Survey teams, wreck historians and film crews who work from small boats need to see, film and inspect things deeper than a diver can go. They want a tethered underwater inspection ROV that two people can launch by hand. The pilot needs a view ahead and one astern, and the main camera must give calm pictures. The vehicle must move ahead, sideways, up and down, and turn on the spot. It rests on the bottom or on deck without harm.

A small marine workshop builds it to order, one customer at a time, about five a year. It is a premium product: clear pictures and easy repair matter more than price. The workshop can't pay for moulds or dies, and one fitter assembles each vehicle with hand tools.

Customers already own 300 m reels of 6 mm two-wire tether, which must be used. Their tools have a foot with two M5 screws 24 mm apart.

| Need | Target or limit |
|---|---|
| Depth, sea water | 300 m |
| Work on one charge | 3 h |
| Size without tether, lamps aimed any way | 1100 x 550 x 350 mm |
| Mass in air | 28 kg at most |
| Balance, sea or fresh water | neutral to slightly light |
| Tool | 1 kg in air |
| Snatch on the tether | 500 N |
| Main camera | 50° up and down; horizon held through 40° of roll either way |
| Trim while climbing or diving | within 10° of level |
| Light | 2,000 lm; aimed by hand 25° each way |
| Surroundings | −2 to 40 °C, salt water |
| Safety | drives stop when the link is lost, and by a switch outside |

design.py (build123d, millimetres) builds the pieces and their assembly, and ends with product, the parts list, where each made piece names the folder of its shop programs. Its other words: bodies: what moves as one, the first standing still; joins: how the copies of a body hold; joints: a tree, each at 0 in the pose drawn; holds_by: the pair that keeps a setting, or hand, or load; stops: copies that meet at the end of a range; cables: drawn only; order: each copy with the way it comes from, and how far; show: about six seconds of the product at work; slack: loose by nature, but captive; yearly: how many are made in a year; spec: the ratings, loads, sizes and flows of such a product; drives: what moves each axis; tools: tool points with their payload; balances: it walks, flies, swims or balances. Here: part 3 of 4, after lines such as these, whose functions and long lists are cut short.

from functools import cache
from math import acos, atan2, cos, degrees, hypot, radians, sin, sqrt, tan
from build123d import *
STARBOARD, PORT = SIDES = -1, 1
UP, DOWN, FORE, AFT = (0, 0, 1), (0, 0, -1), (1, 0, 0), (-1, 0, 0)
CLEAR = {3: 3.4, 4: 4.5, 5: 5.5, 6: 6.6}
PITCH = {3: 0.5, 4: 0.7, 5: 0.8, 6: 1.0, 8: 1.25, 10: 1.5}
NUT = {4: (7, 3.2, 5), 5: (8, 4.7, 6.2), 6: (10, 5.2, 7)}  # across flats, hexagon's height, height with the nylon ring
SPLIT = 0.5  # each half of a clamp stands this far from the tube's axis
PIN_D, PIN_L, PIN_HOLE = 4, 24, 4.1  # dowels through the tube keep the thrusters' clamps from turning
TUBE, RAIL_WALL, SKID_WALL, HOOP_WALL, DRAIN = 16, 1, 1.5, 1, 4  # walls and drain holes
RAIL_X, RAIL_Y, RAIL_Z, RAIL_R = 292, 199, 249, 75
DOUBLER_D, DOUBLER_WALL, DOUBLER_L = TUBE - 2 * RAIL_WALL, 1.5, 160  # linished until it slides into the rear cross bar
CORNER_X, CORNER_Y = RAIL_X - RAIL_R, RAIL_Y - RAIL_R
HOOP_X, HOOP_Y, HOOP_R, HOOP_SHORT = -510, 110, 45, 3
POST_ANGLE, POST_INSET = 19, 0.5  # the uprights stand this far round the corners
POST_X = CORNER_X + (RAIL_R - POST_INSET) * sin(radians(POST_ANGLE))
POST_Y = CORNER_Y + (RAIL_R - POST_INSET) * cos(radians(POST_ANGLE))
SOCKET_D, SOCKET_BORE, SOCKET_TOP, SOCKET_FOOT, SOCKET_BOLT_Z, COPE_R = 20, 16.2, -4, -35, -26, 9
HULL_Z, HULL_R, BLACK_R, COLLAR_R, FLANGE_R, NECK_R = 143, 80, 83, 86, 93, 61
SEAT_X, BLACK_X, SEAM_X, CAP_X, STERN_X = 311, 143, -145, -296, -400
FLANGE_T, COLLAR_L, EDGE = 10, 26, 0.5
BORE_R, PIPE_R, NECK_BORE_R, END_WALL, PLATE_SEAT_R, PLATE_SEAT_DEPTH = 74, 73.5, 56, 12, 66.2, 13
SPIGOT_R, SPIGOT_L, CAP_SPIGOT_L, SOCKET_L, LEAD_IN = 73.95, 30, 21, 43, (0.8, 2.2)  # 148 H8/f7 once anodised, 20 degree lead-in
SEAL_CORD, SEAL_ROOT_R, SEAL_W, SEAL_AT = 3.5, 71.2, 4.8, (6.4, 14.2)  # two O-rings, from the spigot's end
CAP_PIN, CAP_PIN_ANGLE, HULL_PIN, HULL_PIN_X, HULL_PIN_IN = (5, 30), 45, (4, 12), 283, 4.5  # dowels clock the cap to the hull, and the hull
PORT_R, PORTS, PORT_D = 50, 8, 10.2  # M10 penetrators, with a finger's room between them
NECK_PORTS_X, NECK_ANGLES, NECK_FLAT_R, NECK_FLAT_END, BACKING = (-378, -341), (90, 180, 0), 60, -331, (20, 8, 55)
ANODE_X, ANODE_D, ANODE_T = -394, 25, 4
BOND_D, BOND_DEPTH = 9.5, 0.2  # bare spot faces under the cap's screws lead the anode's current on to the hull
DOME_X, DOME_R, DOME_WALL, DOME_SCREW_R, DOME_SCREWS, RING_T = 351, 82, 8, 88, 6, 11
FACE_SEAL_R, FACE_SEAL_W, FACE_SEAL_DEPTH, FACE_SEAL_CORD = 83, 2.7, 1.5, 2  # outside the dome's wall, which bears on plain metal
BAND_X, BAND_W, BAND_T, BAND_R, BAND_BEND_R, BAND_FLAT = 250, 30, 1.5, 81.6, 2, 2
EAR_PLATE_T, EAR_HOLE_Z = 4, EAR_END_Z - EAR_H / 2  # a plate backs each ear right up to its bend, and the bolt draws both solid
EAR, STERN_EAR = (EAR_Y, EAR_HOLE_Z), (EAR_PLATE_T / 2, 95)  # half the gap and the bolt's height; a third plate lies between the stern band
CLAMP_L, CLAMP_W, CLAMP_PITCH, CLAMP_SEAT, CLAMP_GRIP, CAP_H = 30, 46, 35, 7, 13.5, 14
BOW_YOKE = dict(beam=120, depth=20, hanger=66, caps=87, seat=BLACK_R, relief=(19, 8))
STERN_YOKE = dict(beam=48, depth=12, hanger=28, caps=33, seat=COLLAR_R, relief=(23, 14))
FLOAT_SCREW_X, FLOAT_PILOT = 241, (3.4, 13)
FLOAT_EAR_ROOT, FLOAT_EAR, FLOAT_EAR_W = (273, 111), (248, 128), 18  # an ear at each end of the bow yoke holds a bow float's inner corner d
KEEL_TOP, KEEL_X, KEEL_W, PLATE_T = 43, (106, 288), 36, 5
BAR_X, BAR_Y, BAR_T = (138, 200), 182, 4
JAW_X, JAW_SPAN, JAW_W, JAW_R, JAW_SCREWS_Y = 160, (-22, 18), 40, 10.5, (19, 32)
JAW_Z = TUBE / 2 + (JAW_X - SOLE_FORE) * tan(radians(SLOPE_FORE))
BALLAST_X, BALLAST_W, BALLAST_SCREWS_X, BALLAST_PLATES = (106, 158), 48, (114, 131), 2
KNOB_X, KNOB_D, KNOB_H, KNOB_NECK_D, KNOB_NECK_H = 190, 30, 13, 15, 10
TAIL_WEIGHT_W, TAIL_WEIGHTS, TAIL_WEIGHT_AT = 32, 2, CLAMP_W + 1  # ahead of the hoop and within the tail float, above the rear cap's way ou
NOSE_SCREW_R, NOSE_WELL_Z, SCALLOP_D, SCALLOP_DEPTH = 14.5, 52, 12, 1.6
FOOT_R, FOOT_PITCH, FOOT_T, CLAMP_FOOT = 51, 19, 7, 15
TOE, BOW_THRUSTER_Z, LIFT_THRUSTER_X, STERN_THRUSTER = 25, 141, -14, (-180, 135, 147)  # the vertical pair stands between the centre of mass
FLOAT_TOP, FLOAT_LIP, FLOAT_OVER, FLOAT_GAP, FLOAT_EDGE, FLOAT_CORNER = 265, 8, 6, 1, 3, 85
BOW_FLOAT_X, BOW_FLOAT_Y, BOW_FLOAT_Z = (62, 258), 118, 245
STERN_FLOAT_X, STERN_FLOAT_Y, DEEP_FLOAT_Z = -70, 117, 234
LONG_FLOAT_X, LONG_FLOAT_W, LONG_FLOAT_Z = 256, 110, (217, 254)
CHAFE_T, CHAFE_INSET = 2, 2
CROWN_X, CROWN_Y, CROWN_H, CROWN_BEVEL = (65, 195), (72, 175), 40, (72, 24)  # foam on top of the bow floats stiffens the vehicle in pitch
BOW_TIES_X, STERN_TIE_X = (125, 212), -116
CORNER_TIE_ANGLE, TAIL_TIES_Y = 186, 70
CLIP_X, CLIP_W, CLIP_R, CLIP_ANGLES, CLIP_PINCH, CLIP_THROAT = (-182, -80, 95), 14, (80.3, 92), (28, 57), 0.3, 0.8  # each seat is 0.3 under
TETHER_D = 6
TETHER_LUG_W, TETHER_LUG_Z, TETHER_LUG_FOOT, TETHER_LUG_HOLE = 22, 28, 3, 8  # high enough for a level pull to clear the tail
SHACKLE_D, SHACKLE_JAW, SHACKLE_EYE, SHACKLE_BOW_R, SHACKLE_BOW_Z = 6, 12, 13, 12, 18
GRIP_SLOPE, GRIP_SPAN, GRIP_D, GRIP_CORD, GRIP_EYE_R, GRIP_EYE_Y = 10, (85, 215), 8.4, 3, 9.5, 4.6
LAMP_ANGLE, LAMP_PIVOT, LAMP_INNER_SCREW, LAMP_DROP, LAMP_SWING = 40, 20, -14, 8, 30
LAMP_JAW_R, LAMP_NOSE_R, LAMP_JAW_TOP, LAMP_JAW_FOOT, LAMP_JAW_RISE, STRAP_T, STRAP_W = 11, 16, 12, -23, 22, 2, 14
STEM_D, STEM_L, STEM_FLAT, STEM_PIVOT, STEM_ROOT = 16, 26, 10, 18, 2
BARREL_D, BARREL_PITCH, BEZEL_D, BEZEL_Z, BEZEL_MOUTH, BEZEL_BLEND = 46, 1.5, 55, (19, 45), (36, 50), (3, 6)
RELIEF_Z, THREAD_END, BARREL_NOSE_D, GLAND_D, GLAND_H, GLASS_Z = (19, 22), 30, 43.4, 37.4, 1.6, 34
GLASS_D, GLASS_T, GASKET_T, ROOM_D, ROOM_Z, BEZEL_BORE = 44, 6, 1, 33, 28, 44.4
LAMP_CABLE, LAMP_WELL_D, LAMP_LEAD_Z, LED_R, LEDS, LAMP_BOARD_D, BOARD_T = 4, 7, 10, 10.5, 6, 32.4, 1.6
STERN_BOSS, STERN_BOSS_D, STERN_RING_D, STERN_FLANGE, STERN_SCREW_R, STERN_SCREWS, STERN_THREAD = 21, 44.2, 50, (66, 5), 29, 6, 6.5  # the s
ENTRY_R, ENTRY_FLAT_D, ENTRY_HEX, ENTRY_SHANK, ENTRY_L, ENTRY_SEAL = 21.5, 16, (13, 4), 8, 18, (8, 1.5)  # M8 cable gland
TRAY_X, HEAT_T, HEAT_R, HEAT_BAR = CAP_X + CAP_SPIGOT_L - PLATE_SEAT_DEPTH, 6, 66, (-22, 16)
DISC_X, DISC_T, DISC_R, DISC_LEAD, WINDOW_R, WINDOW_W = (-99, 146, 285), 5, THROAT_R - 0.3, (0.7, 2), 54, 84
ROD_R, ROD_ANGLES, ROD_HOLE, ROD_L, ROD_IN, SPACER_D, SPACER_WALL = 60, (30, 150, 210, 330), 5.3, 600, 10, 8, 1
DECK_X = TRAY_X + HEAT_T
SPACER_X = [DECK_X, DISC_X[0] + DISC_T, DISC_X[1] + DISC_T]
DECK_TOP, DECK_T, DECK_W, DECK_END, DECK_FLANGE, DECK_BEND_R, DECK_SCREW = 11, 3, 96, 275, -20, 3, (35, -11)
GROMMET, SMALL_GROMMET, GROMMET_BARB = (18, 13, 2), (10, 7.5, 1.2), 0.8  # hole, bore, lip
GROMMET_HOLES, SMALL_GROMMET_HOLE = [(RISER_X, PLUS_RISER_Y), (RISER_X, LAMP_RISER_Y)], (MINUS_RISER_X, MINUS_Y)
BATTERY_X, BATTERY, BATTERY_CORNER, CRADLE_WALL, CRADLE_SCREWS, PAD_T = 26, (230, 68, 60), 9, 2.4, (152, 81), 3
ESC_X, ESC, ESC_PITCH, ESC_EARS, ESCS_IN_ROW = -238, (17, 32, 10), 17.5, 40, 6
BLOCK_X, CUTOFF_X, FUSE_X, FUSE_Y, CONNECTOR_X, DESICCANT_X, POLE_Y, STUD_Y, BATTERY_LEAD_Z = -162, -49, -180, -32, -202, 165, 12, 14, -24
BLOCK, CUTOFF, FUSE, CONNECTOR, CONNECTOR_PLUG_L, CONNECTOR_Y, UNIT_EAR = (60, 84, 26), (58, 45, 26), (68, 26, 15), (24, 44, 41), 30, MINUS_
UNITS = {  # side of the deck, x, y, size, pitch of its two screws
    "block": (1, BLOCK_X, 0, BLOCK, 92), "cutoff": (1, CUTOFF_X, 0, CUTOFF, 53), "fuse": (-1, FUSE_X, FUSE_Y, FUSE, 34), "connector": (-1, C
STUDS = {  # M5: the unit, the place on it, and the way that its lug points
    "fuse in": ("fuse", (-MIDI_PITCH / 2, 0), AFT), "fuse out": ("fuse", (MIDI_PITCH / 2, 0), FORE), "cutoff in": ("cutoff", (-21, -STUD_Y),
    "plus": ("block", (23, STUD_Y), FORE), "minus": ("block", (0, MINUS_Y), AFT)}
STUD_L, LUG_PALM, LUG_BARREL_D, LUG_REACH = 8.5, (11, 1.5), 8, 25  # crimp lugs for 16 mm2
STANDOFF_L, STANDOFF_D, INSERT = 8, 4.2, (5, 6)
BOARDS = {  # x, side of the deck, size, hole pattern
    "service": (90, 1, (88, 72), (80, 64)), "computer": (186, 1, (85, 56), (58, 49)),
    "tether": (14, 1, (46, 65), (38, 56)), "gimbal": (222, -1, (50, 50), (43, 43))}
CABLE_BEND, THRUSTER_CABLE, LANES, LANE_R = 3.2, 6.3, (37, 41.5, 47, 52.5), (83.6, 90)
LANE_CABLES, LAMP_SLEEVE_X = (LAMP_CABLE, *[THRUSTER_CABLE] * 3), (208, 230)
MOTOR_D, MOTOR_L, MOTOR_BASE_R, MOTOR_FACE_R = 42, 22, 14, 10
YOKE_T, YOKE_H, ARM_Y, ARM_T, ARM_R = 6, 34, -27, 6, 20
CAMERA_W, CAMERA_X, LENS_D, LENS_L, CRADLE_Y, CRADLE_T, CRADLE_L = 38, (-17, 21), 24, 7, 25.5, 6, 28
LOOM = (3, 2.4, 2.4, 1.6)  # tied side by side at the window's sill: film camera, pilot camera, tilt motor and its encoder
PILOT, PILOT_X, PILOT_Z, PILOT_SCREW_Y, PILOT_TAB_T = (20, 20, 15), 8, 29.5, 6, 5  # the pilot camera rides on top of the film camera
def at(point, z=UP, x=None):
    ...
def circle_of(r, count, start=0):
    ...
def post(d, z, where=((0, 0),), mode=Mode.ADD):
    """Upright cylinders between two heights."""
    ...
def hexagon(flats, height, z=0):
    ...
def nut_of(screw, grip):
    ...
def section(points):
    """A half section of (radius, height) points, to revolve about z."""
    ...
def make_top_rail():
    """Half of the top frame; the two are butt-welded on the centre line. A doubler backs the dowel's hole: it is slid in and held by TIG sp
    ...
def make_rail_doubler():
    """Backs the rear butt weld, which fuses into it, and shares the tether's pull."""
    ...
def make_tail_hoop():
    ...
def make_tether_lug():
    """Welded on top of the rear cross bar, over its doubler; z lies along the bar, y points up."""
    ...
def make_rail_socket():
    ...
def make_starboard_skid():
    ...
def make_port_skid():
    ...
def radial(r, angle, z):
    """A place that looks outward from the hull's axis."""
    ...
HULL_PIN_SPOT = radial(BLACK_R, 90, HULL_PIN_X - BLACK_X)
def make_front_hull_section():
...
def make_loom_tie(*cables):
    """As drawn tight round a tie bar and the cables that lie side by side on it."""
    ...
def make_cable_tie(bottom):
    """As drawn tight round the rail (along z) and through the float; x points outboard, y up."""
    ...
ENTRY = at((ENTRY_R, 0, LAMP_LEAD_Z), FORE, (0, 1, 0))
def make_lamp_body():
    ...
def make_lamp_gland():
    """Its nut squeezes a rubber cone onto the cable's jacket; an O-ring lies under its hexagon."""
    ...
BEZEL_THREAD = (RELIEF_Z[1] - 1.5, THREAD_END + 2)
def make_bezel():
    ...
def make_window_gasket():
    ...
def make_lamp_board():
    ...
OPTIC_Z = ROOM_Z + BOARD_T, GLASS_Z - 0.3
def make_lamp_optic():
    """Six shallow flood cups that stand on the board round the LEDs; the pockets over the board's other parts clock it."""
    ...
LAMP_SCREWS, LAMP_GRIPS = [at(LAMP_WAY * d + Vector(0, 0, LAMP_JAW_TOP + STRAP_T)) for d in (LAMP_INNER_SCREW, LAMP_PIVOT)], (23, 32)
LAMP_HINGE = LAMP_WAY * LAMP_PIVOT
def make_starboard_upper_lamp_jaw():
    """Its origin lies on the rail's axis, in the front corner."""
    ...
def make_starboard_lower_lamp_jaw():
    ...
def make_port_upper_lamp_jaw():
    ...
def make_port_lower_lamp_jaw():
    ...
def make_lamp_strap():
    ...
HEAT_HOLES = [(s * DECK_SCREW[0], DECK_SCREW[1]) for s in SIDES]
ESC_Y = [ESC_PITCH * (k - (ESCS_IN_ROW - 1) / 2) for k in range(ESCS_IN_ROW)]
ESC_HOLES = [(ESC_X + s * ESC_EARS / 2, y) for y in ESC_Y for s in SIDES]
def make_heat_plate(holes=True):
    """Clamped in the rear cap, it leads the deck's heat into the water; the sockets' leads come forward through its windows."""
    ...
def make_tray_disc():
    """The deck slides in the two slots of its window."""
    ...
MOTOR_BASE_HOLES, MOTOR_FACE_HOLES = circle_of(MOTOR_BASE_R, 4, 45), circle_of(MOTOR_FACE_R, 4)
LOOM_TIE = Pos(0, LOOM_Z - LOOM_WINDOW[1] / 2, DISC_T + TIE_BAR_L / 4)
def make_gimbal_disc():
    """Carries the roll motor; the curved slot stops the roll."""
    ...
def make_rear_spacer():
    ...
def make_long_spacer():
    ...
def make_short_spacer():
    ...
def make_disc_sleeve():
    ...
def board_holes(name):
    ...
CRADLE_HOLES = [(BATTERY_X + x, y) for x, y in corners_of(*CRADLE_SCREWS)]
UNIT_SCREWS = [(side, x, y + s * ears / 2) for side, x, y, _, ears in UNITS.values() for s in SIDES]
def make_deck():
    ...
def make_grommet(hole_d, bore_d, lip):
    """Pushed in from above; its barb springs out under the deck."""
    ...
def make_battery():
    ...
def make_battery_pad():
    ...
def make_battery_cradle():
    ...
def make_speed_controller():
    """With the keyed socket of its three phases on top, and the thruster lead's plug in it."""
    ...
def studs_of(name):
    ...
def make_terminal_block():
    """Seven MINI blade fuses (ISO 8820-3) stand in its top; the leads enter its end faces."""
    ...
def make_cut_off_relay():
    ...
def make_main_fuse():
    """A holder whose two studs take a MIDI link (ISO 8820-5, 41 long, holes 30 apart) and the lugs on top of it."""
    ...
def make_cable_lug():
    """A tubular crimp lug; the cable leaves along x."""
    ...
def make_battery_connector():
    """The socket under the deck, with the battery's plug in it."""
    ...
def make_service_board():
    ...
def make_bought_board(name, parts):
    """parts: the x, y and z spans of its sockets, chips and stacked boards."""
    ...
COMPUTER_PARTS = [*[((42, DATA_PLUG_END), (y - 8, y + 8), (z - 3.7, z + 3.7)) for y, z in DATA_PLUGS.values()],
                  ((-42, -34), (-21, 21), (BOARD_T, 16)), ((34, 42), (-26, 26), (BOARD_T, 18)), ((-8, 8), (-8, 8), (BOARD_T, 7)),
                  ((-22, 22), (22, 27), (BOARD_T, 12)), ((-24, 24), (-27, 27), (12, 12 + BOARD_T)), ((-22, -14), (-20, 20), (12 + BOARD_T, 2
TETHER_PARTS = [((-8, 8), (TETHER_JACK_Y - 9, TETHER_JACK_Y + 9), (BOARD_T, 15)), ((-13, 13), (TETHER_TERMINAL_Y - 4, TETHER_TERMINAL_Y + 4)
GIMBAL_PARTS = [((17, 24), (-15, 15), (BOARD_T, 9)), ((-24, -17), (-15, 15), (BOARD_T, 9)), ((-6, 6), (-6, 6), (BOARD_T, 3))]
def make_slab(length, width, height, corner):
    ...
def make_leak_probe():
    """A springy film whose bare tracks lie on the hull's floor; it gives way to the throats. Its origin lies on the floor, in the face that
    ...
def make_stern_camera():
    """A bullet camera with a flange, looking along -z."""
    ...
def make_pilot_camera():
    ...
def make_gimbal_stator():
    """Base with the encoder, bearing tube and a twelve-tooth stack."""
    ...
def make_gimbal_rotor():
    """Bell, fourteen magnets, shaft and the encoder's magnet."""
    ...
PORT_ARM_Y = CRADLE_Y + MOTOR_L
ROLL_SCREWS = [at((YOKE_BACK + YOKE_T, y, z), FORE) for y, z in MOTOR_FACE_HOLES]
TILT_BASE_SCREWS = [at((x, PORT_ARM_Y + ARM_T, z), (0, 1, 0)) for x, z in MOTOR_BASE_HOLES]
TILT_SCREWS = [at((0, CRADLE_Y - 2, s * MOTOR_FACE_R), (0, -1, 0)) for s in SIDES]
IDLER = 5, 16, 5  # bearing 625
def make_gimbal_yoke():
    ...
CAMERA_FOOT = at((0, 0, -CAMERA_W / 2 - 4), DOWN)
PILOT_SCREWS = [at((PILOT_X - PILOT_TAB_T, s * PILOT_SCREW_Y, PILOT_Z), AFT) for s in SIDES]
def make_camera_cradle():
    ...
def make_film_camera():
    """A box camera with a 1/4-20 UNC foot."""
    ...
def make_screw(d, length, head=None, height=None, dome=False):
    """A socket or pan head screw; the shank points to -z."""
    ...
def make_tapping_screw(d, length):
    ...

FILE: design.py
def make_hex_bolt(d, length, height):
    with BuildPart() as part:
        add(hexagon(NUT[d][0], height))
        post(d, (-length, 0))
        chamfer(part.edges().sort_by(Axis.Z)[0], 0.6)
    return part.part


def make_nut(d, plain=False):
    flats, height, overall = NUT[d]
    with BuildPart() as part:
        add(hexagon(flats, height))
        if not plain:
            revolve(section([(0, height), (0.47 * flats, height), (0.4 * flats, overall), (0, overall)]), Axis.Z)
        post(d, (0, overall), mode=Mode.SUBTRACT)
    return part.part


def make_flange_nut():
    with BuildPart() as part:
        add(hexagon(NUT[5][0], 5))
        post(11.8, (0, 1))
        post(5, (0, 5), mode=Mode.SUBTRACT)
    return part.part


def make_stud(d, length, socket=0):
    with BuildPart() as part:
        post(d, (-length, 0))
        chamfer(part.edges().sort_by(Axis.Z)[0], 0.6)
        if socket:
            add(hexagon(socket, 3, -3), mode=Mode.SUBTRACT)
    return part.part


def make_dowel(d, length):
    with BuildPart() as part:
        post(d, (0, length))
        chamfer(part.edges().filter_by(GeomType.CIRCLE), d / 10)
    return part.part


def make_sleeve(outer, inner, z):
    with BuildPart() as part:
        post(outer, z)
        if inner:
            post(inner, z, mode=Mode.SUBTRACT)
    return part.part


def make_o_ring(bore, cord):
    with BuildPart() as part:
        Torus((bore + cord) / 2, cord / 2)
    return part.part


def make_shoulder_screw():
    with BuildPart() as part:
        post(9, (0, 4))
        post(IDLER[0], (-8, 0))
        post(4, (-13, -8))
        add(hexagon(2.5, 2.5, 1.5), mode=Mode.SUBTRACT)
    return part.part


# ---------------------------------------------------------------- places

def on_hull(x, y=0, z=0):
    """A place inside the hull, with z forward, x to port and y up."""
    return at((x, y, HULL_Z + z), FORE, (0, 1, 0))


def in_hull(x, y=0, z=0):
    return Pos(x, y, HULL_Z + z)


TOP, GIMBAL = Pos(0, 0, RAIL_Z), in_hull(DOME_X)
SOCKETS = [at((end * POST_X, s * POST_Y, RAIL_Z), UP, (-end * cos(radians(POST_ANGLE)), s * sin(radians(POST_ANGLE)), 0)) for s in SIDES for end in (1, -1)]
SET_BOLTS = [place * at((0, 0, SOCKET_BOLT_Z), FORE) for place in SOCKETS]
YOKES = [at((end * RAIL_X, 0, RAIL_Z), UP, (end, 0, 0)) for end in (1, -1)]
YOKE_CAPS = [yoke * Pos(0, s * sizes["caps"], 0) for yoke, sizes in zip(YOKES, (BOW_YOKE, STERN_YOKE)) for s in SIDES]
TAIL = Pos(HOOP_X, 0, RAIL_Z)
TAIL_BOLTS, WEIGHT_BOLTS = ([TAIL * spot for spot in spots] for spots in (TAIL_SCREWS, WEIGHT_SCREWS))
TETHER_EYE = Pos(-RAIL_X, 0, RAIL_Z + TETHER_LUG_Z)
GRIP = TETHER_EYE * Rot(0, GRIP_SLOPE - 90, 0) * Pos(0, 0, (TETHER_LUG_HOLE - SHACKLE_D) / 2)
BANDS = [at((end * BAND_X, 0, HULL_Z), (s, 0, 0), (0, s, 0)) for end in (1, -1) for s in SIDES]
BAND_EARS = [(1, 1, *EAR), (1, -1, *EAR), (-1, 1, *EAR), (-1, -1, *STERN_EAR)]  # end, above or below, half the gap, height
EAR_PLATES = [at((end * BAND_X, s * (y + BAND_T), HULL_Z + up * z), (0, s, 0), FORE) for s in SIDES for end, up, y, z in BAND_EARS]
BAND_BOLTS, BAND_NUTS = ([place * Pos(0, 0, EAR_PLATE_T) for place in side] for side in (EAR_PLATES[:4], EAR_PLATES[4:]))
EAR_PLATES += [EAR_PLATES[-1] * Pos(0, 0, -BAND_T - EAR_PLATE_T)]
FLOAT_WASHERS = [Pos(s * FLOAT_SCREW_X, 0, LONG_FLOAT_Z[1]) for s in SIDES] + [Pos(FLOAT_EAR[0], s * FLOAT_EAR[1], FLOAT_TOP) for s in SIDES]
JAWS = [Pos(JAW_X, s * POST_Y, JAW_Z) for s in SIDES]

JAW_BOLTS = [at((JAW_X, s * (POST_Y - y), KEEL_TOP + BAR_T + PLATE_T)) for s in SIDES for y in JAW_SCREWS_Y]
BALLAST_Z = KEEL_TOP - (BALLAST_PLATES + 2) * PLATE_T
BALLAST_BOLTS = [at((x, 0, BALLAST_Z), DOWN) for x in BALLAST_SCREWS_X]
TRIM_BOLTS = [at((*p, KEEL_TOP - PLATE_T), DOWN) for p in TRIM_HOLES]

# Thruster clamps: bow pair on the uprights, vertical pair on the rails; z points from the thruster to the cap
CLAMPS = [at((POST_X, s * POST_Y, BOW_THRUSTER_Z), (sin(radians(TOE)), s * cos(radians(TOE)), 0), (-cos(radians(TOE)), s * sin(radians(TOE)), 0)) for s in SIDES]
CLAMPS += [at((LIFT_THRUSTER_X, s * RAIL_Y, RAIL_Z), (0, s, 0), DOWN) for s in SIDES]
THRUSTERS = [clamp * at((0, 0, -CLAMP_FOOT - FOOT_R), FORE, UP) for clamp in CLAMPS] + [stern_thruster(s) for s in SIDES]
THRUSTER_NAMES = [f"{side} {pair}" for pair in ("bow", "vertical", "stern") for side in ("starboard", "port")]
MOTORS = [place * Rot(0, 0, turn) for place, turn in zip(THRUSTERS, (0, 0, 0, 0, 90, -90))]  # the stern pair's cables leave upward
RIGHT_HANDED, LEFT_HANDED = (0, 3, 5), (1, 2, 4)
CLAMP_BOLTS = [cap * spot for cap in (*YOKE_CAPS, *CLAMPS) for spot in cap_screws()] + [knee(s) * spot for s in SIDES for spot in knee_screws(s)]

LAMP_CLAMPS = [Pos(LAMP_CLAMP.X, -s * LAMP_CLAMP.Y, RAIL_Z) for s in SIDES]
LAMP_BOLTS = [clamp * Pos(spot.position.X, -s * spot.position.Y, spot.position.Z) for s, clamp in zip(SIDES, LAMP_CLAMPS) for spot in LAMP_SCREWS]
LAMP_PIVOTS = [(LAMP_CLAMP.X + LAMP_HINGE.X, -s * (LAMP_CLAMP.Y + LAMP_HINGE.Y), RAIL_Z - LAMP_DROP) for s in SIDES]
LAMPS = [at((x + STEM_PIVOT, y, z), FORE, DOWN) for x, y, z in LAMP_PIVOTS]
WINDOWS = LAMPS + [at((STERN_X + STERN_BOSS, 0, HULL_Z), AFT, (0, 1, 0))]

THIN_TIES = [at((x, s * RAIL_Y, RAIL_Z), (s, 0, 0), (0, s, 0)) for s in SIDES for x in BOW_TIES_X]
DEEP_TIES = [at((STERN_TIE_X, s * RAIL_Y, RAIL_Z), (s, 0, 0), (0, s, 0)) for s in SIDES]
DEEP_TIES += [at((-RAIL_X, s * TAIL_TIES_Y, RAIL_Z), (0, -1, 0), FORE) for s in SIDES]
DEEP_TIES += [at((-CORNER_X, s * CORNER_Y, RAIL_Z), UP, (CORNER_TIE_WAY.X, -s * CORNER_TIE_WAY.Y, 0)) * Pos(RAIL_R, 0, 0) * Rot(90, 0, 0) for s in SIDES]

# The rear cap's holes: those in its end, from the top round by starboard, then those in its neck
FITTINGS = [at((STERN_X, y, HULL_Z + z), AFT, (0, y, z)) for y, z in PORT_HOLES] + [on_hull(CAP_X) * spot for spot in NECK_SPOTS]
THRUSTER_PORTS, LAMP_PORTS = (0, 7, 1, 6, 2, 5), (3, 4)
TETHER_PORT, SENSOR_PORT, SWITCH_PORT, VENT_PORT, CHARGE_PORT, TOOL_PORT = range(PORTS, len(FITTINGS))
BACKING_BARS = [on_hull(0) * radial(sqrt(NECK_BORE_R ** 2 - BACKING[0] ** 2 / 4), angle, sum(NECK_PORTS_X) / 2) for angle in NECK_ANGLES]
ANODE = on_hull(CAP_X) * ANODE_SPOT
HULL_SEALS = [on_hull(end - way * z) for end, way in ((BLACK_X - SPIGOT_L, -1), (SEAM_X + SPIGOT_L, 1), (CAP_X + CAP_SPIGOT_L, 1)) for z in SEAL_AT]
PROBES = [on_hull(DECK_X, 0, -BORE_R), on_hull(DISC_X[0] + DISC_T, 0, -PIPE_R), on_hull(DISC_X[2], 0, -BORE_R) * Rot(0, 180, 0)]  # one in each section's bilge


def on_deck(side, x, y=0, lift=0):
    """A place on the deck's top (1) or underside (-1), with z away from it."""
    return at((x, y, HULL_Z + DECK_TOP - DECK_T / 2 + side * (DECK_T / 2 + lift)), (0, 0, side), FORE)


BOARD_LIFT = STANDOFF_L - DECK_T
BOARD_PLACES = {name: on_deck(side, x, 0, BOARD_LIFT) for name, (x, side, _, _) in BOARDS.items()}
BOARD_POSTS = [on_deck(BOARDS[name][1], *p, -DECK_T) for name in BOARDS for p in board_holes(name)]
ESCS = [on_deck(1, ESC_X, y) * Rot(0, 0, 90) for y in ESC_Y]
CABLE_LUGS = {name: on_deck(*UNITS[unit][:3]) * at((*spot, UNITS[unit][3][2]), UP, way) for name, (unit, spot, way) in STUDS.items()}
GIMBAL_MOTORS = [on_hull(DISC_X[2] + DISC_T), GIMBAL * at((0, PORT_ARM_Y, 0), (0, -1, 0), UP)]
IDLER_PLACE = GIMBAL * at((0, ARM_Y - ARM_T, 0), (0, 1, 0))
GIMBAL_BOLTS = [on_hull(DISC_X[2], *p) * Rot(180, 0, 0) for p in MOTOR_BASE_HOLES] + [GIMBAL * spot for spot in ROLL_SCREWS + TILT_BASE_SCREWS]

if __name__ == "__main__":
    top_rail, socket, bow_band, liner, yoke_cap = make_top_rail(), make_rail_socket(), make_half_band(), make_band_liner(), make_yoke_cap()
    pin, cable_clip, stern_band, crown, backing_bar = make_dowel(PIN_D, PIN_L), make_cable_clip(), make_stern_half_band(), make_crown_float(), make_backing_bar()
    clamp_pad, ballast, thruster_clamp, thruster_cap, strap = make_clamp_pad(), make_ballast_plate(), make_thruster_clamp(), make_thruster_cap(), make_lamp_strap()
    duct, base, nose, winding, sleeve, rotor = make_thruster_duct(), make_thruster_base(), make_thruster_nose(), make_thruster_stator(), make_thruster_bearing(), make_thruster_rotor()
    right_propeller, left_propeller, duct_screw, nose_screw = make_propeller(1), make_propeller(-1), make_duct_screw(), make_nose_screw()
    lamp_body, bezel, gasket, lamp_board, optic = make_lamp_body(), make_bezel(), make_window_gasket(), make_lamp_board(), make_lamp_optic()
    glass, window_seal, gland, gland_seal = make_sleeve(GLASS_D, 0, (0, GLASS_T)), make_o_ring(37, 2), make_lamp_gland(), make_o_ring(*ENTRY_SEAL)
    thin_tie, deep_tie, hull_seal, fitting_seal = make_cable_tie(BOW_FLOAT_Z), make_cable_tie(DEEP_FLOAT_Z), make_o_ring(142, SEAL_CORD), make_o_ring(*FITTING_SEAL)
    penetrator, lamp_penetrator = make_penetrator(THRUSTER_CABLE), make_penetrator(LAMP_CABLE)
    tray_disc, disc_sleeve, rod, insert = make_tray_disc(), make_disc_sleeve(), make_stud(5, ROD_L), make_sleeve(INSERT[0], 4, (-INSERT[1], 0))
    rear_spacer, long_spacer, short_spacer, grommet = make_rear_spacer(), make_long_spacer(), make_short_spacer(), make_grommet(*GROMMET)
    esc, standoff, gimbal_stator, gimbal_rotor = make_speed_controller(), make_sleeve(STANDOFF_D, 3, (0, STANDOFF_L)), make_gimbal_stator(), make_gimbal_rotor()
    motor_bearing, probe, trim_weight, tail_weight = make_sleeve(11, 5.04, (0, 5)), make_leak_probe(), make_trim_weight(), make_tail_weight()
    m3x6, m3x8, m3x10, m3x12, m3x30 = (make_screw(3, length) for length in (6, 8, 10, 12, 30))
    m4x8, m4x10, m4x20, m4x30, m4x35, m4x40, m5x30 = *(make_screw(4, length) for length in (8, 10, 20, 30, 35, 40)), make_screw(5, 30)
    short_button, button, long_button, tail_screw = (make_screw(4, length, 7.6, 2.2, dome=True) for length in (12, 20, 25, 30))
    nut4, nut5, nut6, weld_nut = make_nut(4), make_nut(5), make_nut(6), make_nut(5, plain=True)
    set_bolt, band_bolt, set_screw = make_hex_bolt(5, 10, 3.5), make_hex_bolt(6, 60, 4), make_stud(5, 8, 2.5)
    float_screw, bow_float_screw, washer = make_tapping_screw(4.2, 22), make_tapping_screw(4.2, 32), make_sleeve(12, 4.3, (0, 1))
    ear_plate, lamp_tie, stern_tie, cable_lug, flange_nut = make_ear_plate(), make_loom_tie(LAMP_CABLE), make_loom_tie(*LANE_CABLES), make_cable_lug(), make_flange_nut()

    assembly = Compound(children=[
        *[TOP * Rot(turn, 0, 0) * top_rail for turn in (0, 180)],  # Top rail
        at((-RAIL_X, -DOUBLER_L / 2, RAIL_Z), (0, 1, 0)) * make_rail_doubler(),  # Rail doubler-1
        TOP * make_tail_hoop(),  # Tail hoop-1
        at((-RAIL_X, PLATE_T / 2, RAIL_Z), (0, -1, 0), FORE) * make_tether_lug(),  # Tether lug-1
        *[place * socket for place in SOCKETS],  # Rail socket
        Pos(0, -POST_Y, 0) * make_starboard_skid(),  # Starboard skid-1
        Pos(0, POST_Y, 0) * make_port_skid(),  # Port skid-1
        *[place * Pos(0, 0, TUBE / 2 + 10) * set_bolt for place in SET_BOLTS],  # Set bolt
        *[place * Pos(0, 0, SOCKET_D / 2) * weld_nut for place in SET_BOLTS],  # Socket nut
        on_hull(BLACK_X) * make_front_hull_section(),  # Front hull section-1
        on_hull(SEAM_X) * make_mid_hull_tube(),  # Mid hull tube-1
        on_hull(CAP_X) * make_rear_hull_section(),  # Rear hull section-1
        on_hull(CAP_X) * make_rear_cap(),  # Rear cap-1
        on_hull(SEAT_X) * make_dome(),  # Dome-1
        on_hull(SEAT_X + FLANGE_T) * make_dome_ring(),  # Dome ring-1
        on_hull(SEAT_X - FACE_SEAL_DEPTH / 2) * make_o_ring(2 * FACE_SEAL_R - FACE_SEAL_CORD, FACE_SEAL_CORD),  # Dome seal-1
        *[place * hull_seal for place in HULL_SEALS],  # Hull seal
        *[on_hull(SEAT_X + FLANGE_T + RING_T, *p) * m3x30 for p in circle_of(DOME_SCREW_R, DOME_SCREWS)],  # Dome screw
        *[on_hull(SEAM_X) * spot * set_screw for spot in KEEP_SPOTS],  # Hull set screw
        on_hull(BLACK_X) * HULL_PIN_SPOT * Pos(0, 0, -HULL_PIN_IN) * make_dowel(*HULL_PIN),  # Hull pin-1
        on_hull(CAP_X - FLANGE_T, *CAP_PIN_HOLE) * make_dowel(*CAP_PIN),  # Cap pin-1
        ANODE * make_sleeve(ANODE_D, CLEAR[4], (0, ANODE_T)),  # Anode-1
        ANODE * Pos(0, 0, ANODE_T) * short_button,  # Anode screw-1
        *[on_hull(CAP_X - FLANGE_T + BOND_DEPTH, *p) * Rot(180, 0, 0) * m5x30 for p in CAP_HOLES],  # Cap screw
        *[FITTINGS[k] * penetrator for k in THRUSTER_PORTS],  # Penetrator
        FITTINGS[TETHER_PORT] * make_penetrator(TETHER_D),  # Tether penetrator-1
        *[FITTINGS[k] * lamp_penetrator for k in LAMP_PORTS],  # Lamp penetrator
        FITTINGS[SWITCH_PORT] * make_fitting(15, 24),  # Main switch-1
        FITTINGS[VENT_PORT] * make_fitting(13, 18),  # Vent plug-1
        FITTINGS[CHARGE_PORT] * make_fitting(SLEEVE_D, SLEEVE_L),  # Charge socket-1
        FITTINGS[SENSOR_PORT] * make_fitting(10, 12),  # Depth sensor-1
        FITTINGS[TOOL_PORT] * make_fitting(13, 10),  # Tool port plug-1
        *[place * Pos(0, 0, FITTING_GROOVE / 2) * fitting_seal for place in FITTINGS],  # Fitting seal
        *[place * backing_bar for place in BACKING_BARS],  # Backing bar
        YOKES[0] * make_bow_yoke(),  # Bow yoke-1
        YOKES[1] * make_stern_yoke(),  # Stern yoke-1
        *[place * yoke_cap for place in YOKE_CAPS],  # Yoke cap
        *[place * bow_band for place in BANDS[:2]],  # Half band
        *[place * stern_band for place in BANDS[2:]],  # Stern half band
        *[place * liner for place in BANDS],  # Band liner
        *[place * ear_plate for place in EAR_PLATES],  # Ear plate
        *[place * band_bolt for place in BAND_BOLTS[:3]],  # Band bolt
        BAND_BOLTS[3] * make_hex_bolt(6, 25, 4),  # Short band bolt-1
        *[place * nut6 for place in BAND_NUTS],  # Band nut
        Location() * make_keel_saddle(),  # Keel saddle-1
        Pos(0, 0, KEEL_TOP - PLATE_T) * make_keel(),  # Keel-1
        *[place * m4x20 for place in KEEL_SCREWS],  # Keel screw
        *[nut_of(place, KEEL_GRIP) * nut4 for place in KEEL_SCREWS],  # Keel nut
        Pos(0, 0, KEEL_TOP) * make_cross_bar(),  # Cross bar-1
        Pos(KNOB_X, 0, KEEL_TOP + BAR_T) * make_hex_bolt(6, 25, 4),  # Keel bolt-1
        Pos(KNOB_X, 0, KEEL_TOP - PLATE_T - KNOB_H - KNOB_NECK_H) * make_keel_knob(),  # Keel knob-1
        Pos(0, 0, KEEL_TOP - 2 * PLATE_T) * make_ballast_pad(),  # Ballast pad-1
        *[Pos(0, 0, BALLAST_Z + k * PLATE_T) * ballast for k in range(BALLAST_PLATES)],  # Ballast plate
        *[place * button for place in BALLAST_BOLTS],  # Ballast screw
        *[Pos(*p, z) * trim_weight for z in (KEEL_TOP + BAR_T, KEEL_TOP - PLATE_T) for p in TRIM_PLACES],  # Trim weight
        *[place * long_button for place in TRIM_BOLTS],  # Trim screw
        *[nut_of(place, BAR_T + 2 * PLATE_T) * nut4 for place in TRIM_BOLTS],  # Trim nut
        JAWS[0] * make_starboard_upper_skid_jaw(),  # Starboard upper skid jaw-1
        JAWS[1] * make_port_upper_skid_jaw(),  # Port upper skid jaw-1
        JAWS[0] * make_starboard_lower_skid_jaw(),  # Starboard lower skid jaw-1
        JAWS[1] * make_port_lower_skid_jaw(),  # Port lower skid jaw-1
        *[Pos(JAW_X, s * (POST_Y - sum(JAW_SCREWS_Y) / 2), KEEL_TOP + BAR_T) * clamp_pad for s in SIDES],  # Clamp pad
        *[place * m4x35 for place in JAW_BOLTS],  # Jaw screw
        *[nut_of(place, JAW_GRIP) * nut4 for place in JAW_BOLTS],  # Jaw nut
        GRIP * make_tether_shackle(),  # Tether shackle-1
        GRIP * SHACKLE_PIN * make_shackle_pin(),  # Shackle pin-1
        GRIP * make_tether_grip(),  # Tether grip-1
        *[GRIP * place * make_grip_eye() for place in GRIP_EYES],  # Grip eye
        TAIL * make_tail_clamp(),  # Tail clamp-1
        TAIL * make_tail_cap(),  # Tail cap-1
        *[place * tail_screw for place in TAIL_BOLTS],  # Tail screw
        *[nut_of(place, TAIL_GRIP) * nut4 for place in TAIL_BOLTS],  # Tail nut
        *[TAIL * Pos(TAIL_WEIGHT_AT, 0, SPLIT - (k + 1) * PLATE_T) * tail_weight for k in range(TAIL_WEIGHTS)],  # Tail weight
        *[place * button for place in WEIGHT_BOLTS],  # Tail weight screw
        *[nut_of(place, WEIGHT_GRIP) * nut4 for place in WEIGHT_BOLTS],  # Tail weight nut
        *[place * duct for place in THRUSTERS],  # Thruster duct
        *[place * base for place in MOTORS],  # Thruster base
        *[place * nose for place in MOTORS],  # Thruster nose
        *[place * winding for place in MOTORS],  # Thruster stator
        *[place * seat * sleeve for place in MOTORS for seat in (Pos(0, 0, 35), at((0, 0, 7), DOWN))],  # Thruster bearing
        *[place * spot * duct_screw for place in THRUSTERS for spot in DUCT_SCREWS],  # Duct screw
        *[place * Pos(*p, NOSE_WELL_Z) * nose_screw for place in MOTORS for p in NOSE_WELLS],  # Nose screw
        *[place * rotor for place in MOTORS],  # Thruster rotor
        *[MOTORS[k] * right_propeller for k in RIGHT_HANDED],  # Right-hand propeller
        *[MOTORS[k] * left_propeller for k in LEFT_HANDED],  # Left-hand propeller
        *[place * hole * Pos(0, 0, FOOT_T) * m3x12 for place in THRUSTERS for hole in FOOT_HOLES],  # Foot screw
        *[place * thruster_clamp for place in CLAMPS],  # Thruster clamp
        *[place * thruster_cap for place in CLAMPS],  # Thruster cap
        *[place * Pos(0, 0, -PIN_L / 2) * pin for place in CLAMPS],  # Clamp pin
        knee(STARBOARD) * make_starboard_knee_clamp(),  # Starboard knee clamp-1
        knee(PORT) * make_port_knee_clamp(),  # Port knee clamp-1
        knee(STARBOARD) * make_starboard_knee_cap(),  # Starboard knee cap-1
        knee(PORT) * make_port_knee_cap(),  # Port knee cap-1
        *[place * m4x20 for place in CLAMP_BOLTS],  # Clamp screw
        *[nut_of(place, CLAMP_GRIP) * nut4 for place in CLAMP_BOLTS],  # Clamp nut
        TOP * make_starboard_bow_float(),  # Starboard bow float-1
        TOP * make_port_bow_float(),  # Port bow float-1
        *[at((sum(CROWN_X) / 2, s * CROWN_Y[0], FLOAT_TOP), UP, (s, 0, 0)) * crown for s in SIDES],  # Crown float
        TOP * make_starboard_stern_float(),  # Starboard stern float-1
        TOP * make_port_stern_float(),  # Port stern float-1
        TOP * make_tail_float(),  # Tail float-1
        Pos(0, 0, FLOAT_TOP - CHAFE_T) * make_chafe_plate(),  # Chafe plate-1
        TOP * make_long_float(),  # Long float-1
        *[at((x, 0, HULL_Z), (-s, 0, 0), UP) * cable_clip for x in CLIP_X for s in SIDES],  # Cable clip
        *[place * thin_tie for place in THIN_TIES],  # Short cable tie
        *[place * deep_tie for place in DEEP_TIES],  # Long cable tie
        *[YOKES[0] * place * lamp_tie for place in LAMP_TIES],  # Lamp cable tie
        *[YOKES[1] * place * stern_tie for place in STERN_TIES],  # Stern cable tie
        *[place * washer for place in FLOAT_WASHERS],  # Float washer
        *[place * Pos(0, 0, 1) * float_screw for place in FLOAT_WASHERS[:2]],  # Float screw
        *[place * Pos(0, 0, 1) * bow_float_screw for place in FLOAT_WASHERS[2:]],  # Bow float screw
        *[place * lamp_body for place in LAMPS],  # Lamp body
        *[place * Pos(0, 0, ROOM_Z) * lamp_board for place in LAMPS],  # Lamp board
        *[place * Pos(0, 0, OPTIC_Z[0]) * optic for place in LAMPS],  # Lamp optic
        *[place * ENTRY * gland for place in LAMPS],  # Lamp gland
        *[place * ENTRY * Pos(0, 0, FITTING_GROOVE / 2) * gland_seal for place in LAMPS],  # Gland seal
        *[place * Pos(0, 0, GLASS_Z - GLAND_H / 2) * window_seal for place in WINDOWS],  # Window seal
        *[place * Pos(0, 0, GLASS_Z) * glass for place in WINDOWS],  # Window glass
        *[place * Pos(0, 0, GLASS_Z + GLASS_T) * gasket for place in WINDOWS],  # Window gasket
        *[place * bezel for place in LAMPS],  # Bezel
        WINDOWS[2] * make_stern_window_ring(),  # Stern window ring-1
        *[WINDOWS[2] * Pos(*p, STERN_BOSS + STERN_FLANGE[1]) * m3x10 for p in STERN_RING_HOLES],  # Stern window screw
        LAMP_CLAMPS[0] * make_starboard_upper_lamp_jaw(),  # Starboard upper lamp jaw-1
        LAMP_CLAMPS[1] * make_port_upper_lamp_jaw(),  # Port upper lamp jaw-1
        LAMP_CLAMPS[0] * make_starboard_lower_lamp_jaw(),  # Starboard lower lamp jaw-1
        LAMP_CLAMPS[1] * make_port_lower_lamp_jaw(),  # Port lower lamp jaw-1
        *[place * Rot(0, 0, s * LAMP_ANGLE) * Pos((LAMP_PIVOT + LAMP_INNER_SCREW) / 2, 0, LAMP_JAW_TOP) * strap for s, place in zip(SIDES, LAMP_CLAMPS)],  # Lamp strap
        *[place * m4x30 for place in LAMP_BOLTS[::2]],  # Lamp screw
        *[place * m4x40 for place in LAMP_BOLTS[1::2]],  # Lamp pivot screw
        *[nut_of(place, grip) * nut4 for place, grip in zip(LAMP_BOLTS, LAMP_GRIPS * 2)],  # Lamp nut
        on_hull(STERN_X + END_WALL) * make_stern_camera(),  # Stern camera-1
        *[on_hull(STERN_X + END_WALL + 3, *p) * m3x8 for p in STERN_CAMERA_HOLES],  # Stern camera screw
        on_hull(TRAY_X) * make_heat_plate(),  # Heat plate-1
        *[on_hull(TRAY_X - ROD_IN + ROD_L, *p) * rod for p in ROD_HOLES],  # Tray rod
        *[on_hull(SPACER_X[0], *p) * rear_spacer for p in ROD_HOLES],  # Rear spacer
        *[on_hull(SPACER_X[1], *p) * long_spacer for p in ROD_HOLES],  # Long spacer
        *[on_hull(SPACER_X[2], *p) * short_spacer for p in ROD_HOLES],  # Short spacer
        *[on_hull(x, *p) * disc_sleeve for x in DISC_X for p in ROD_HOLES],  # Disc sleeve
        *[on_hull(x) * tray_disc for x in DISC_X[:2]],  # Tray disc

        on_hull(DISC_X[2]) * make_gimbal_disc(),  # Gimbal disc-1
        on_hull(DISC_X[2]) * LOOM_TIE * make_loom_tie(*LOOM),  # Gimbal cable tie-1
        *[on_hull(DISC_X[2] + DISC_T, *p) * nut5 for p in ROD_HOLES],  # Tray nut
        in_hull(0) * make_deck(),  # Deck-1
        *[on_deck(1, *p) * grommet for p in GROMMET_HOLES],  # Grommet
        on_deck(1, *SMALL_GROMMET_HOLE) * make_grommet(*SMALL_GROMMET),  # Small grommet-1
        *[on_hull(DECK_X + DECK_T, *p) * m4x8 for p in HEAT_HOLES],  # Deck screw
        in_hull(BATTERY_X) * make_battery(),  # Battery-1
        in_hull(BATTERY_X, 0, DECK_TOP - DECK_T - PAD_T) * make_battery_pad(),  # Battery pad-1
        in_hull(BATTERY_X) * make_battery_cradle(),  # Battery cradle-1
        *[on_deck(1, *p, -DECK_T) * insert for p in CRADLE_HOLES],  # Cradle insert
        *[on_deck(1, *p) * m4x10 for p in CRADLE_HOLES],  # Cradle screw
        *[place * esc for place in ESCS],  # Speed controller
        *[on_deck(1, *p, UNIT_EAR) * m3x6 for p in ESC_HOLES],  # Controller screw
        on_deck(*UNITS["block"][:3]) * make_terminal_block(),  # Terminal block-1
        on_deck(*UNITS["cutoff"][:3]) * make_cut_off_relay(),  # Cut-off relay-1
        on_deck(*UNITS["fuse"][:3]) * make_main_fuse(),  # Main fuse-1
        *[place * cable_lug for place in CABLE_LUGS.values()],  # Cable lug
        *[place * Pos(0, 0, LUG_PALM[1]) * flange_nut for place in CABLE_LUGS.values()],  # Stud nut
        on_deck(*UNITS["connector"][:3]) * make_battery_connector(),  # Battery connector-1
        *[on_deck(*screw, UNIT_EAR) * m3x6 for screw in UNIT_SCREWS],  # Unit screw
        *[place * standoff for place in BOARD_POSTS],  # Standoff
        *[place * Pos(0, 0, STANDOFF_L + BOARD_T) * m3x6 for place in BOARD_POSTS],  # Board screw
        BOARD_PLACES["service"] * make_service_board(),  # Service board-1
        BOARD_PLACES["computer"] * make_bought_board("computer", COMPUTER_PARTS),  # Computer-1
        BOARD_PLACES["tether"] * make_bought_board("tether", TETHER_PARTS),  # Tether interface-1
        BOARD_PLACES["gimbal"] * make_bought_board("gimbal", GIMBAL_PARTS),  # Gimbal controller-1
        on_deck(-1, DESICCANT_X) * make_slab(24, 34, 14, 4),  # Desiccant pack-1
        *[place * probe for place in PROBES],  # Leak probe
        on_hull(DOME_X + PILOT_X, 0, PILOT_Z) * make_pilot_camera(),  # Pilot camera-1
        *[GIMBAL * spot * m3x10 for spot in PILOT_SCREWS],  # Pilot camera screw
        *[place * gimbal_stator for place in GIMBAL_MOTORS],  # Gimbal stator
        *[place * Pos(0, 0, z) * motor_bearing for place in GIMBAL_MOTORS for z in (2, 11)],  # Gimbal motor bearing
        *[place * gimbal_rotor for place in GIMBAL_MOTORS],  # Gimbal rotor
        GIMBAL * make_gimbal_yoke(),  # Gimbal yoke-1
        GIMBAL * make_camera_cradle(),  # Camera cradle-1
        GIMBAL * make_film_camera(),  # Film camera-1
        *[place * m3x10 for place in GIMBAL_BOLTS],  # Gimbal screw
        *[GIMBAL * spot * m3x6 for spot in TILT_SCREWS],  # Tilt screw
        GIMBAL * CAMERA_FOOT * make_screw(6.35, 9.5, 11, 3.4, dome=True),  # Camera screw-1
        IDLER_PLACE * make_sleeve(IDLER[1], 8.6, (0, IDLER[2])),  # Tilt bearing outer ring-1
        IDLER_PLACE * make_sleeve(8.5, IDLER[0], (0, IDLER[2])),  # Tilt bearing inner ring-1
        GIMBAL * at((0, -CRADLE_Y, 0), (0, -1, 0)) * insert,  # Axle insert-1
        GIMBAL * at((0, -CRADLE_Y - 8, 0), (0, -1, 0)) * make_shoulder_screw(),  # Tilt axle-1
    ])


def copies(name, *numbers):
    """Copies by their numbers; a pair stands for a run."""
    return [f"{name}-{k}" for n in numbers for k in (range(n[0], n[1] + 1) if isinstance(n, tuple) else [n])]


def made(name, material, finish, **more):
    return {name: {"folder": name.lower().replace(" ", "_"), "material": material, "finish": finish, **more}}


def bought(name, what, finish=None, material=None, grams=None, **more):
    return {name: {"bought": what, **{k: v for k, v in dict(finish=finish, material=material, grams=grams).items() if v}, **more}}


def threads(spots, d, depth, male=False, pitch=None):
    return [{"male": male, "d": d, "pitch": pitch or PITCH[d], "from": list(spot.position), "to": list((spot * Pos(0, 0, -depth)).position)} for spot in spots]


def stud_threads(name):
    return threads([Pos(*spot, UNITS[name][3][2] + STUD_L) for spot in studs_of(name)], 5, STUD_L, male=True)


STAINLESS, ALUMINIUM, POLISHED, BLACK, YELLOW = "stainless steel 316", "aluminium 6061-T6", "polished stainless steel", "#141416 plastic", "#f0e020 paint"
THRUSTER = "flooded brushless thruster T200, 16 V 390 W, 50 N, 76 mm propeller, sensorless"
GIMBAL_MOTOR = "brushless gimbal motor 3508 with magnetic encoder, 12 V"
SHACKLE = "bow shackle 6 mm with screw pin, A4, working load 2.5 kN"
BARREL_THREAD = [Pos(0, 0, THREAD_END)], BARREL_D, THREAD_END - RELIEF_Z[1], True, BARREL_PITCH
FITTING_THREAD = threads([Location()], 10, FITTING_SHANK, male=True)
PRINTED = ["Bow yoke", "Stern yoke", "Yoke cap", "Tail cap", "Tail clamp", "Keel saddle", "Tray disc", "Gimbal disc", "Cable clip", "Thruster clamp", "Thruster cap", "Battery cradle", "Gimbal yoke", "Camera cradle"]
PRINTED += [f"{side} {name}" for side in ("Starboard", "Port") for name in ("upper skid jaw", "lower skid jaw", "knee clamp", "knee cap", "upper lamp jaw", "lower lamp jaw")]
# Screws and dowels in the hull are set in conductive zinc paste, and bond it to the anode through bare metal: anode > cap > spot faces > cap screws > rear section >
# seats > set screws > mid tube > set screws > seats > front section. After closing, a dome screw reads under 1 ohm to the anode
STANDARD = {
    "Set bolt": "ISO4017 M5x10", "Socket nut": "ISO4032 M5", "Dome screw": "ISO4762 M3x30", "Hull set screw": "ISO4026 M5x8", "Cap screw": "ISO4762 M5x30", "Anode screw": "ISO7380 M4x12",
    "Hull pin": "ISO2338 {}x{}".format(*HULL_PIN), "Cap pin": "ISO2338 {}x{}".format(*CAP_PIN), "Clamp pin": f"ISO2338 {PIN_D}x{PIN_L}",
    "Band bolt": "ISO4017 M6x60", "Short band bolt": "ISO4017 M6x25", "Band nut": "ISO7040 M6", "Keel screw": "ISO4762 M4x20", "Keel nut": "ISO10511 M4", "Keel bolt": "ISO4017 M6x25",
    "Ballast screw": "ISO7380 M4x20", "Trim screw": "ISO7380 M4x25", "Trim nut": "ISO10511 M4", "Tail screw": "ISO7380 M4x30", "Tail nut": "ISO10511 M4",
    "Tail weight screw": "ISO7380 M4x20", "Tail weight nut": "ISO10511 M4", "Bow float screw": "TAPPING 4.2x32", "Stern window screw": "ISO4762 M3x10",
    "Jaw screw": "ISO4762 M4x35", "Jaw nut": "ISO10511 M4", "Foot screw": "ISO4762 M3x12", "Clamp screw": "ISO4762 M4x20", "Clamp nut": "ISO10511 M4", "Float screw": "TAPPING 4.2x22",
    "Lamp screw": "ISO4762 M4x30", "Lamp pivot screw": "ISO4762 M4x40", "Lamp nut": "ISO10511 M4", "Stern camera screw": "ISO4762 M3x8", "Tray rod": f"ROD M5x{ROD_L}",
    "Tray nut": "ISO7040 M5", "Deck screw": "ISO4762 M4x8", "Cradle screw": "ISO4762 M4x10", "Controller screw": "ISO4762 M3x6", "Unit screw": "ISO4762 M3x6",
    "Standoff": "STANDOFF M3x8", "Board screw": "ISO4762 M3x6", "Gimbal screw": "ISO4762 M3x10", "Pilot camera screw": "ISO4762 M3x10", "Tilt screw": "ISO4762 M3x6"}

pieces = {}
for entry in [
    *[made(name, STAINLESS, POLISHED) for name in ("Top rail", "Rail doubler", "Tail hoop", "Rail socket", "Starboard skid", "Port skid", "Cross bar", "Keel", "Clamp pad", "Ballast plate", "Keel knob", "Lamp strap", "Half band",
                                                   "Stern half band", "Trim weight", "Tail weight", "Ear plate", "Tether lug")],
    *[made(name, "PA12", BLACK) for name in PRINTED],
    *[made(name + " float", "foam", YELLOW) for name in ("Starboard bow", "Port bow", "Crown", "Starboard stern", "Port stern", "Tail", "Long")],
    made("Front hull section", ALUMINIUM, "#141416 paint"),
    made("Dome ring", ALUMINIUM, "#141416 paint"),
    made("Mid hull tube", ALUMINIUM, "anodised aluminium"),
    made("Rear hull section", ALUMINIUM, "anodised aluminium"),
    made("Stern window ring", ALUMINIUM, "anodised aluminium"),
    made("Rear cap", ALUMINIUM, "anodised aluminium", threads=threads(STERN_RING_SPOTS, 3, STERN_THREAD)
         + threads(ROD_SPOTS, 5, ROD_THREAD) + threads(STERN_CAMERA_SPOTS, 3, STERN_CAMERA_THREAD) + threads([ANODE_SPOT], 4, ANODE_THREAD)
         + threads([at((*p, STERN_X - CAP_X), DOWN) for p in PORT_HOLES], 10, END_WALL)),
    made("Lamp body", ALUMINIUM, "anodised aluminium", threads=threads(*BARREL_THREAD)),
    made("Bezel", ALUMINIUM, "anodised aluminium", threads=threads([Pos(0, 0, BEZEL_THREAD[1])], BARREL_D, BEZEL_THREAD[1] - BEZEL_THREAD[0], pitch=BARREL_PITCH)),
    made("Band liner", "rubber EPDM", "black rubber"),
    made("Window gasket", "rubber EPDM", "black rubber"),
    made("Battery pad", "foam", "dark grey foam"),
    made("Chafe plate", "ASA", "#f0e020 plastic"),
    made("Ballast pad", "acetal (POM)", BLACK),
    *[made(name, "aluminium 5052-H32", "aluminium") for name in ("Heat plate", "Deck")],
    *[made(name, ALUMINIUM, "aluminium") for name in ("Rear spacer", "Long spacer", "Short spacer", "Disc sleeve", "Backing bar")],
    made("Service board", "FR4", "green plastic"),
    made("Lamp board", "FR4", "white plastic"),
    *[bought(name, what, "stainless steel", STAINLESS) for name, what in STANDARD.items()],
    bought("Dome", "cast acrylic dome port 164 x 8 with flange, 300 m", "clear", "acrylic", 620),
    bought("Window glass", "toughened borosilicate glass 44 x 6", "clear", "glass", 20),
    *[bought(name, "ORING " + size, "black rubber", "rubber NBR") for name, size in (("Dome seal", "164x2"), ("Hull seal", "142x3.5"), ("Fitting seal", "11x1.5"), ("Window seal", "37x2"), ("Gland seal", "8x1.5"))],
    *[bought(name, f"bulkhead penetrator M10 with {plug} locking plug for {d} mm cable, 600 m, 30 A", "#18181a paint", ALUMINIUM, 20, threads=FITTING_THREAD)
      for name, plug, d in (("Penetrator", "three-pin", 6), ("Tether penetrator", "four-pin", 6), ("Lamp penetrator", "two-pin", 4))],
    bought("Tool port plug", "blanking plug M10, 600 m", "#18181a paint", ALUMINIUM, 9, threads=FITTING_THREAD),
    bought("Lamp gland", "compression cable gland M8 for 4 mm cable, 600 m", "#18181a paint", ALUMINIUM, 5, threads=threads([Location()], 8, ENTRY_SHANK, male=True)),
    bought("Anode", "zinc disc anode 25 x 4", "zinc", "zinc", 14),
    *[bought(name, "cable grip of braided aramid cord for 6 mm cable, with two spliced eyes, breaks at 5 kN", "black fabric", "fabric", grams) for name, grams in (("Tether grip", 6), ("Grip eye", 1))],
    bought("Tether shackle", SHACKLE, "stainless steel", STAINLESS, 24, threads=threads([SHACKLE_PIN * Pos(0, 0, SHACKLE_D + 1 - SHACKLE_W)], 6, SHACKLE_D + 1)),
    bought("Shackle pin", SHACKLE, "stainless steel", STAINLESS, 8, threads=threads([Pos(0, 0, SHACKLE_D + 3 - SHACKLE_W)], 6, SHACKLE_D + 3, male=True)),
    bought("Charge socket", "two-pole bulkhead socket M10 with sealing cap, 600 m, 15 A", "#18181a paint", ALUMINIUM, 16, threads=FITTING_THREAD),
    bought("Main switch", "sealed rotary switch M10, 24 V 5 A", "#b02020 paint", ALUMINIUM, 15, threads=FITTING_THREAD),
    bought("Vent plug", "vacuum vent and pressure relief valve M10", "#18181a paint", ALUMINIUM, 12, threads=FITTING_THREAD),
    bought("Depth sensor", "pressure and temperature sensor M10, 50 bar, I2C 3.3 V", "#b02020 paint", ALUMINIUM, 10, threads=FITTING_THREAD),
    bought("Thruster duct", THRUSTER, BLACK, "PC", 140, threads=threads(FOOT_HOLES, 3, FOOT_T)),
    bought("Thruster base", THRUSTER, BLACK, "PC", 18),
    bought("Thruster nose", THRUSTER, BLACK, "PC", 10),
    bought("Thruster stator", THRUSTER, "copper", "electrical steel M270-35A", 55),
    bought("Thruster bearing", THRUSTER, "#e0d8b0 plastic", "acetal (POM)", 0.3),
    bought("Duct screw", THRUSTER, "stainless steel", STAINLESS, 0.5),
    bought("Nose screw", THRUSTER, "stainless steel", STAINLESS, 1),
    bought("Thruster rotor", THRUSTER, "stainless steel", STAINLESS, 85),
    bought("Right-hand propeller", THRUSTER, "#2a78c8 plastic", "PC", 13),
    bought("Left-hand propeller", THRUSTER, "#2a78c8 plastic", "PC", 13),
    bought("Short cable tie", "cable tie 4.6 x 150", "white plastic", "PA6", 1, flexible=True),
    bought("Long cable tie", "cable tie 4.6 x 200", "white plastic", "PA6", 1, flexible=True),
    *[bought(name + " cable tie", "cable tie 4.6 x 120", BLACK, "PA6", 0.6, flexible=True) for name in ("Lamp", "Stern", "Gimbal")],
    bought("Float washer", "large washer ISO 7093 M4", "stainless steel", STAINLESS, 0.8),
    bought("Lamp optic", "six-fold metallised LED flood reflector 32 mm", "#303438 plastic", "PC", 3),
    bought("Stern camera", "low-light bullet camera, USB 5 V 1 W", BLACK, "ABS", 45),
    bought("Pilot camera", "wide-angle pilot camera, USB 5 V 1 W", BLACK, "ABS", 12, threads=threads([at((s * PILOT_SCREW_Y, 0, 0), DOWN) for s in SIDES], 3, 6)),
    bought("Film camera", "low-light 4K box camera, USB 5 V 3 W", "#1c1e22 plastic", "ABS", 95, threads=threads([at((0, 0, -CAMERA_W / 2), DOWN)], 6.35, 7, pitch=1.27)),
    bought("Camera screw", "camera screw 1/4-20 UNC x 9.5", "stainless steel", STAINLESS, 3, threads=threads([Location()], 6.35, 9.5, True, 1.27)),
    bought("Battery", "lithium-ion battery 4S6P 14.8 V 30 Ah with 160 A protection board, thermistor, and 10 A charge lead behind a fuse and a blocking diode", "#2858b0 plastic", "PVC", 2050),
    bought("Battery connector", "keyed anti-spark connector 175 A with two charge contacts", "#e8b020 plastic", "PA6", 60),
    bought("Speed controller", "sensorless brushless speed controller 7-26 V 30 A, reversible, with keyed three-pole motor connector MT60", "#2858b0 plastic", ALUMINIUM, 26),
    bought("Terminal block", "two-pole terminal block 160 A on M5 studs, with six outlets fused at 30 A and one at 7.5 A", BLACK, "PA6", 180, threads=stud_threads("block")),
    bought("Cut-off relay", "solid-state cut-off relay 30 V 200 A with current sensor, M5 studs", "#505458 plastic", "PA6", 100, threads=stud_threads("cutoff")),
    bought("Main fuse", "MIDI fuse 150 A in its holder, M5 studs", "#c03020 plastic", "PA6", 40, threads=stud_threads("fuse")),
    bought("Cable lug", "tinned tubular crimp lug 16 mm2 for M5, with shrink sleeve", "tin", "copper", 6),
    *[bought(name, f"push-in cable grommet for 3 mm sheet, hole {hole} mm, bore {bore} mm", "black rubber", "rubber EPDM", grams)
      for name, (hole, bore, _), grams in (("Grommet", GROMMET, 1), ("Small grommet", SMALL_GROMMET, 0.3))],
    bought("Stud nut", "serrated flange nut DIN 6923 M5", "stainless steel", STAINLESS, 2, threads=threads([Pos(0, 0, 5)], 5, 5)),
    bought("Computer", "single-board computer 5 V 8 W with autopilot board (gyros, accelerometer, compass)", "#1c7038 plastic", "FR4", 80),
    bought("Tether interface", "two-wire Ethernet tether interface board 7-28 V 3 W", "#203868 plastic", "FR4", 35),
    bought("Gimbal controller", "two-axis brushless gimbal controller board 8-26 V 1.5 A", "#802020 plastic", "FR4", 18),
    bought("Desiccant pack", "silica gel cartridge, self-adhesive", "#e89030 plastic", "PC", 10),
    bought("Leak probe", "self-adhesive film leak probe", "#e8e8e0 plastic", "PET", 0.3, flexible=True),
    bought("Gimbal stator", GIMBAL_MOTOR, "#18181a paint", ALUMINIUM, 50, threads=threads([at((*p, 0), DOWN) for p in MOTOR_BASE_HOLES], 3, 6)),
    bought("Gimbal motor bearing", GIMBAL_MOTOR, "steel", "bearing steel 100Cr6", 2),
    bought("Gimbal rotor", GIMBAL_MOTOR, "#18181a paint", ALUMINIUM, 38, threads=threads([at((*p, MOTOR_L)) for p in MOTOR_FACE_HOLES], 3, 5)),
    bought("Tilt bearing outer ring", "BEARING 625"),
    bought("Tilt bearing inner ring", "BEARING 625"),
    *[bought(name, "INSERT M4x6") for name in ("Axle insert", "Cradle insert")],
    bought("Tilt axle", "precision shoulder screw 5 x 8, thread M4 x 5", "stainless steel", STAINLESS, 4, threads=threads([Pos(0, 0, -8)], 4, 5, male=True)),
]:
    pieces.update(entry)

PROPELLERS = {k: f"{hand}-hand propeller-{n}" for hand, among in (("Right", RIGHT_HANDED), ("Left", LEFT_HANDED)) for n, k in enumerate(among, 1)}
LAMP_NAMES = ["starboard lamp", "port lamp"]
SIDE_NAMES = list(zip((1, 2), SIDES, ("Starboard", "Port")))


def put(what, way=None, travel=None, **more):
    return {"put": [what] if isinstance(what, str) else what, **({"from": list(way), "travel": travel} if way else {}), **more}


def outward(place):
    return tuple(Plane(place).z_dir)


def each(name, places, travel, first=1, way=1):
    """One step for each copy, along its own axis."""
    return [put(f"{name}-{k}", [way * v for v in outward(place)], travel) for k, place in enumerate(places, first)]


def onto_ears(name, places):
    """From above or below the hull, then along each copy's own axis."""
    return [put(f"{name}-{k}", path=[[70 * v for v in outward(place)], [0, 0, place.position.Z - HULL_Z]]) for k, place in enumerate(places, 1)]


def group(name, steps, way, travel, **more):
    return [{"group": name, "steps": steps}, put("@" + name, way, travel, **more)]


def trapped_nuts(*numbers):
    return [put(f"Clamp nut-{k}", [-v for v in outward(CLAMP_BOLTS[k - 1])], 25) for k in numbers]


def clamp_screws(*numbers):
    return [put(f"Clamp screw-{k}", outward(CLAMP_BOLTS[k - 1]), 25) for k in numbers]


def window(k, way):
    return [put(f"Window seal-{k}", way, 15), put(f"Window glass-{k}", way, 15), put(f"Window gasket-{k}", way, 15)]
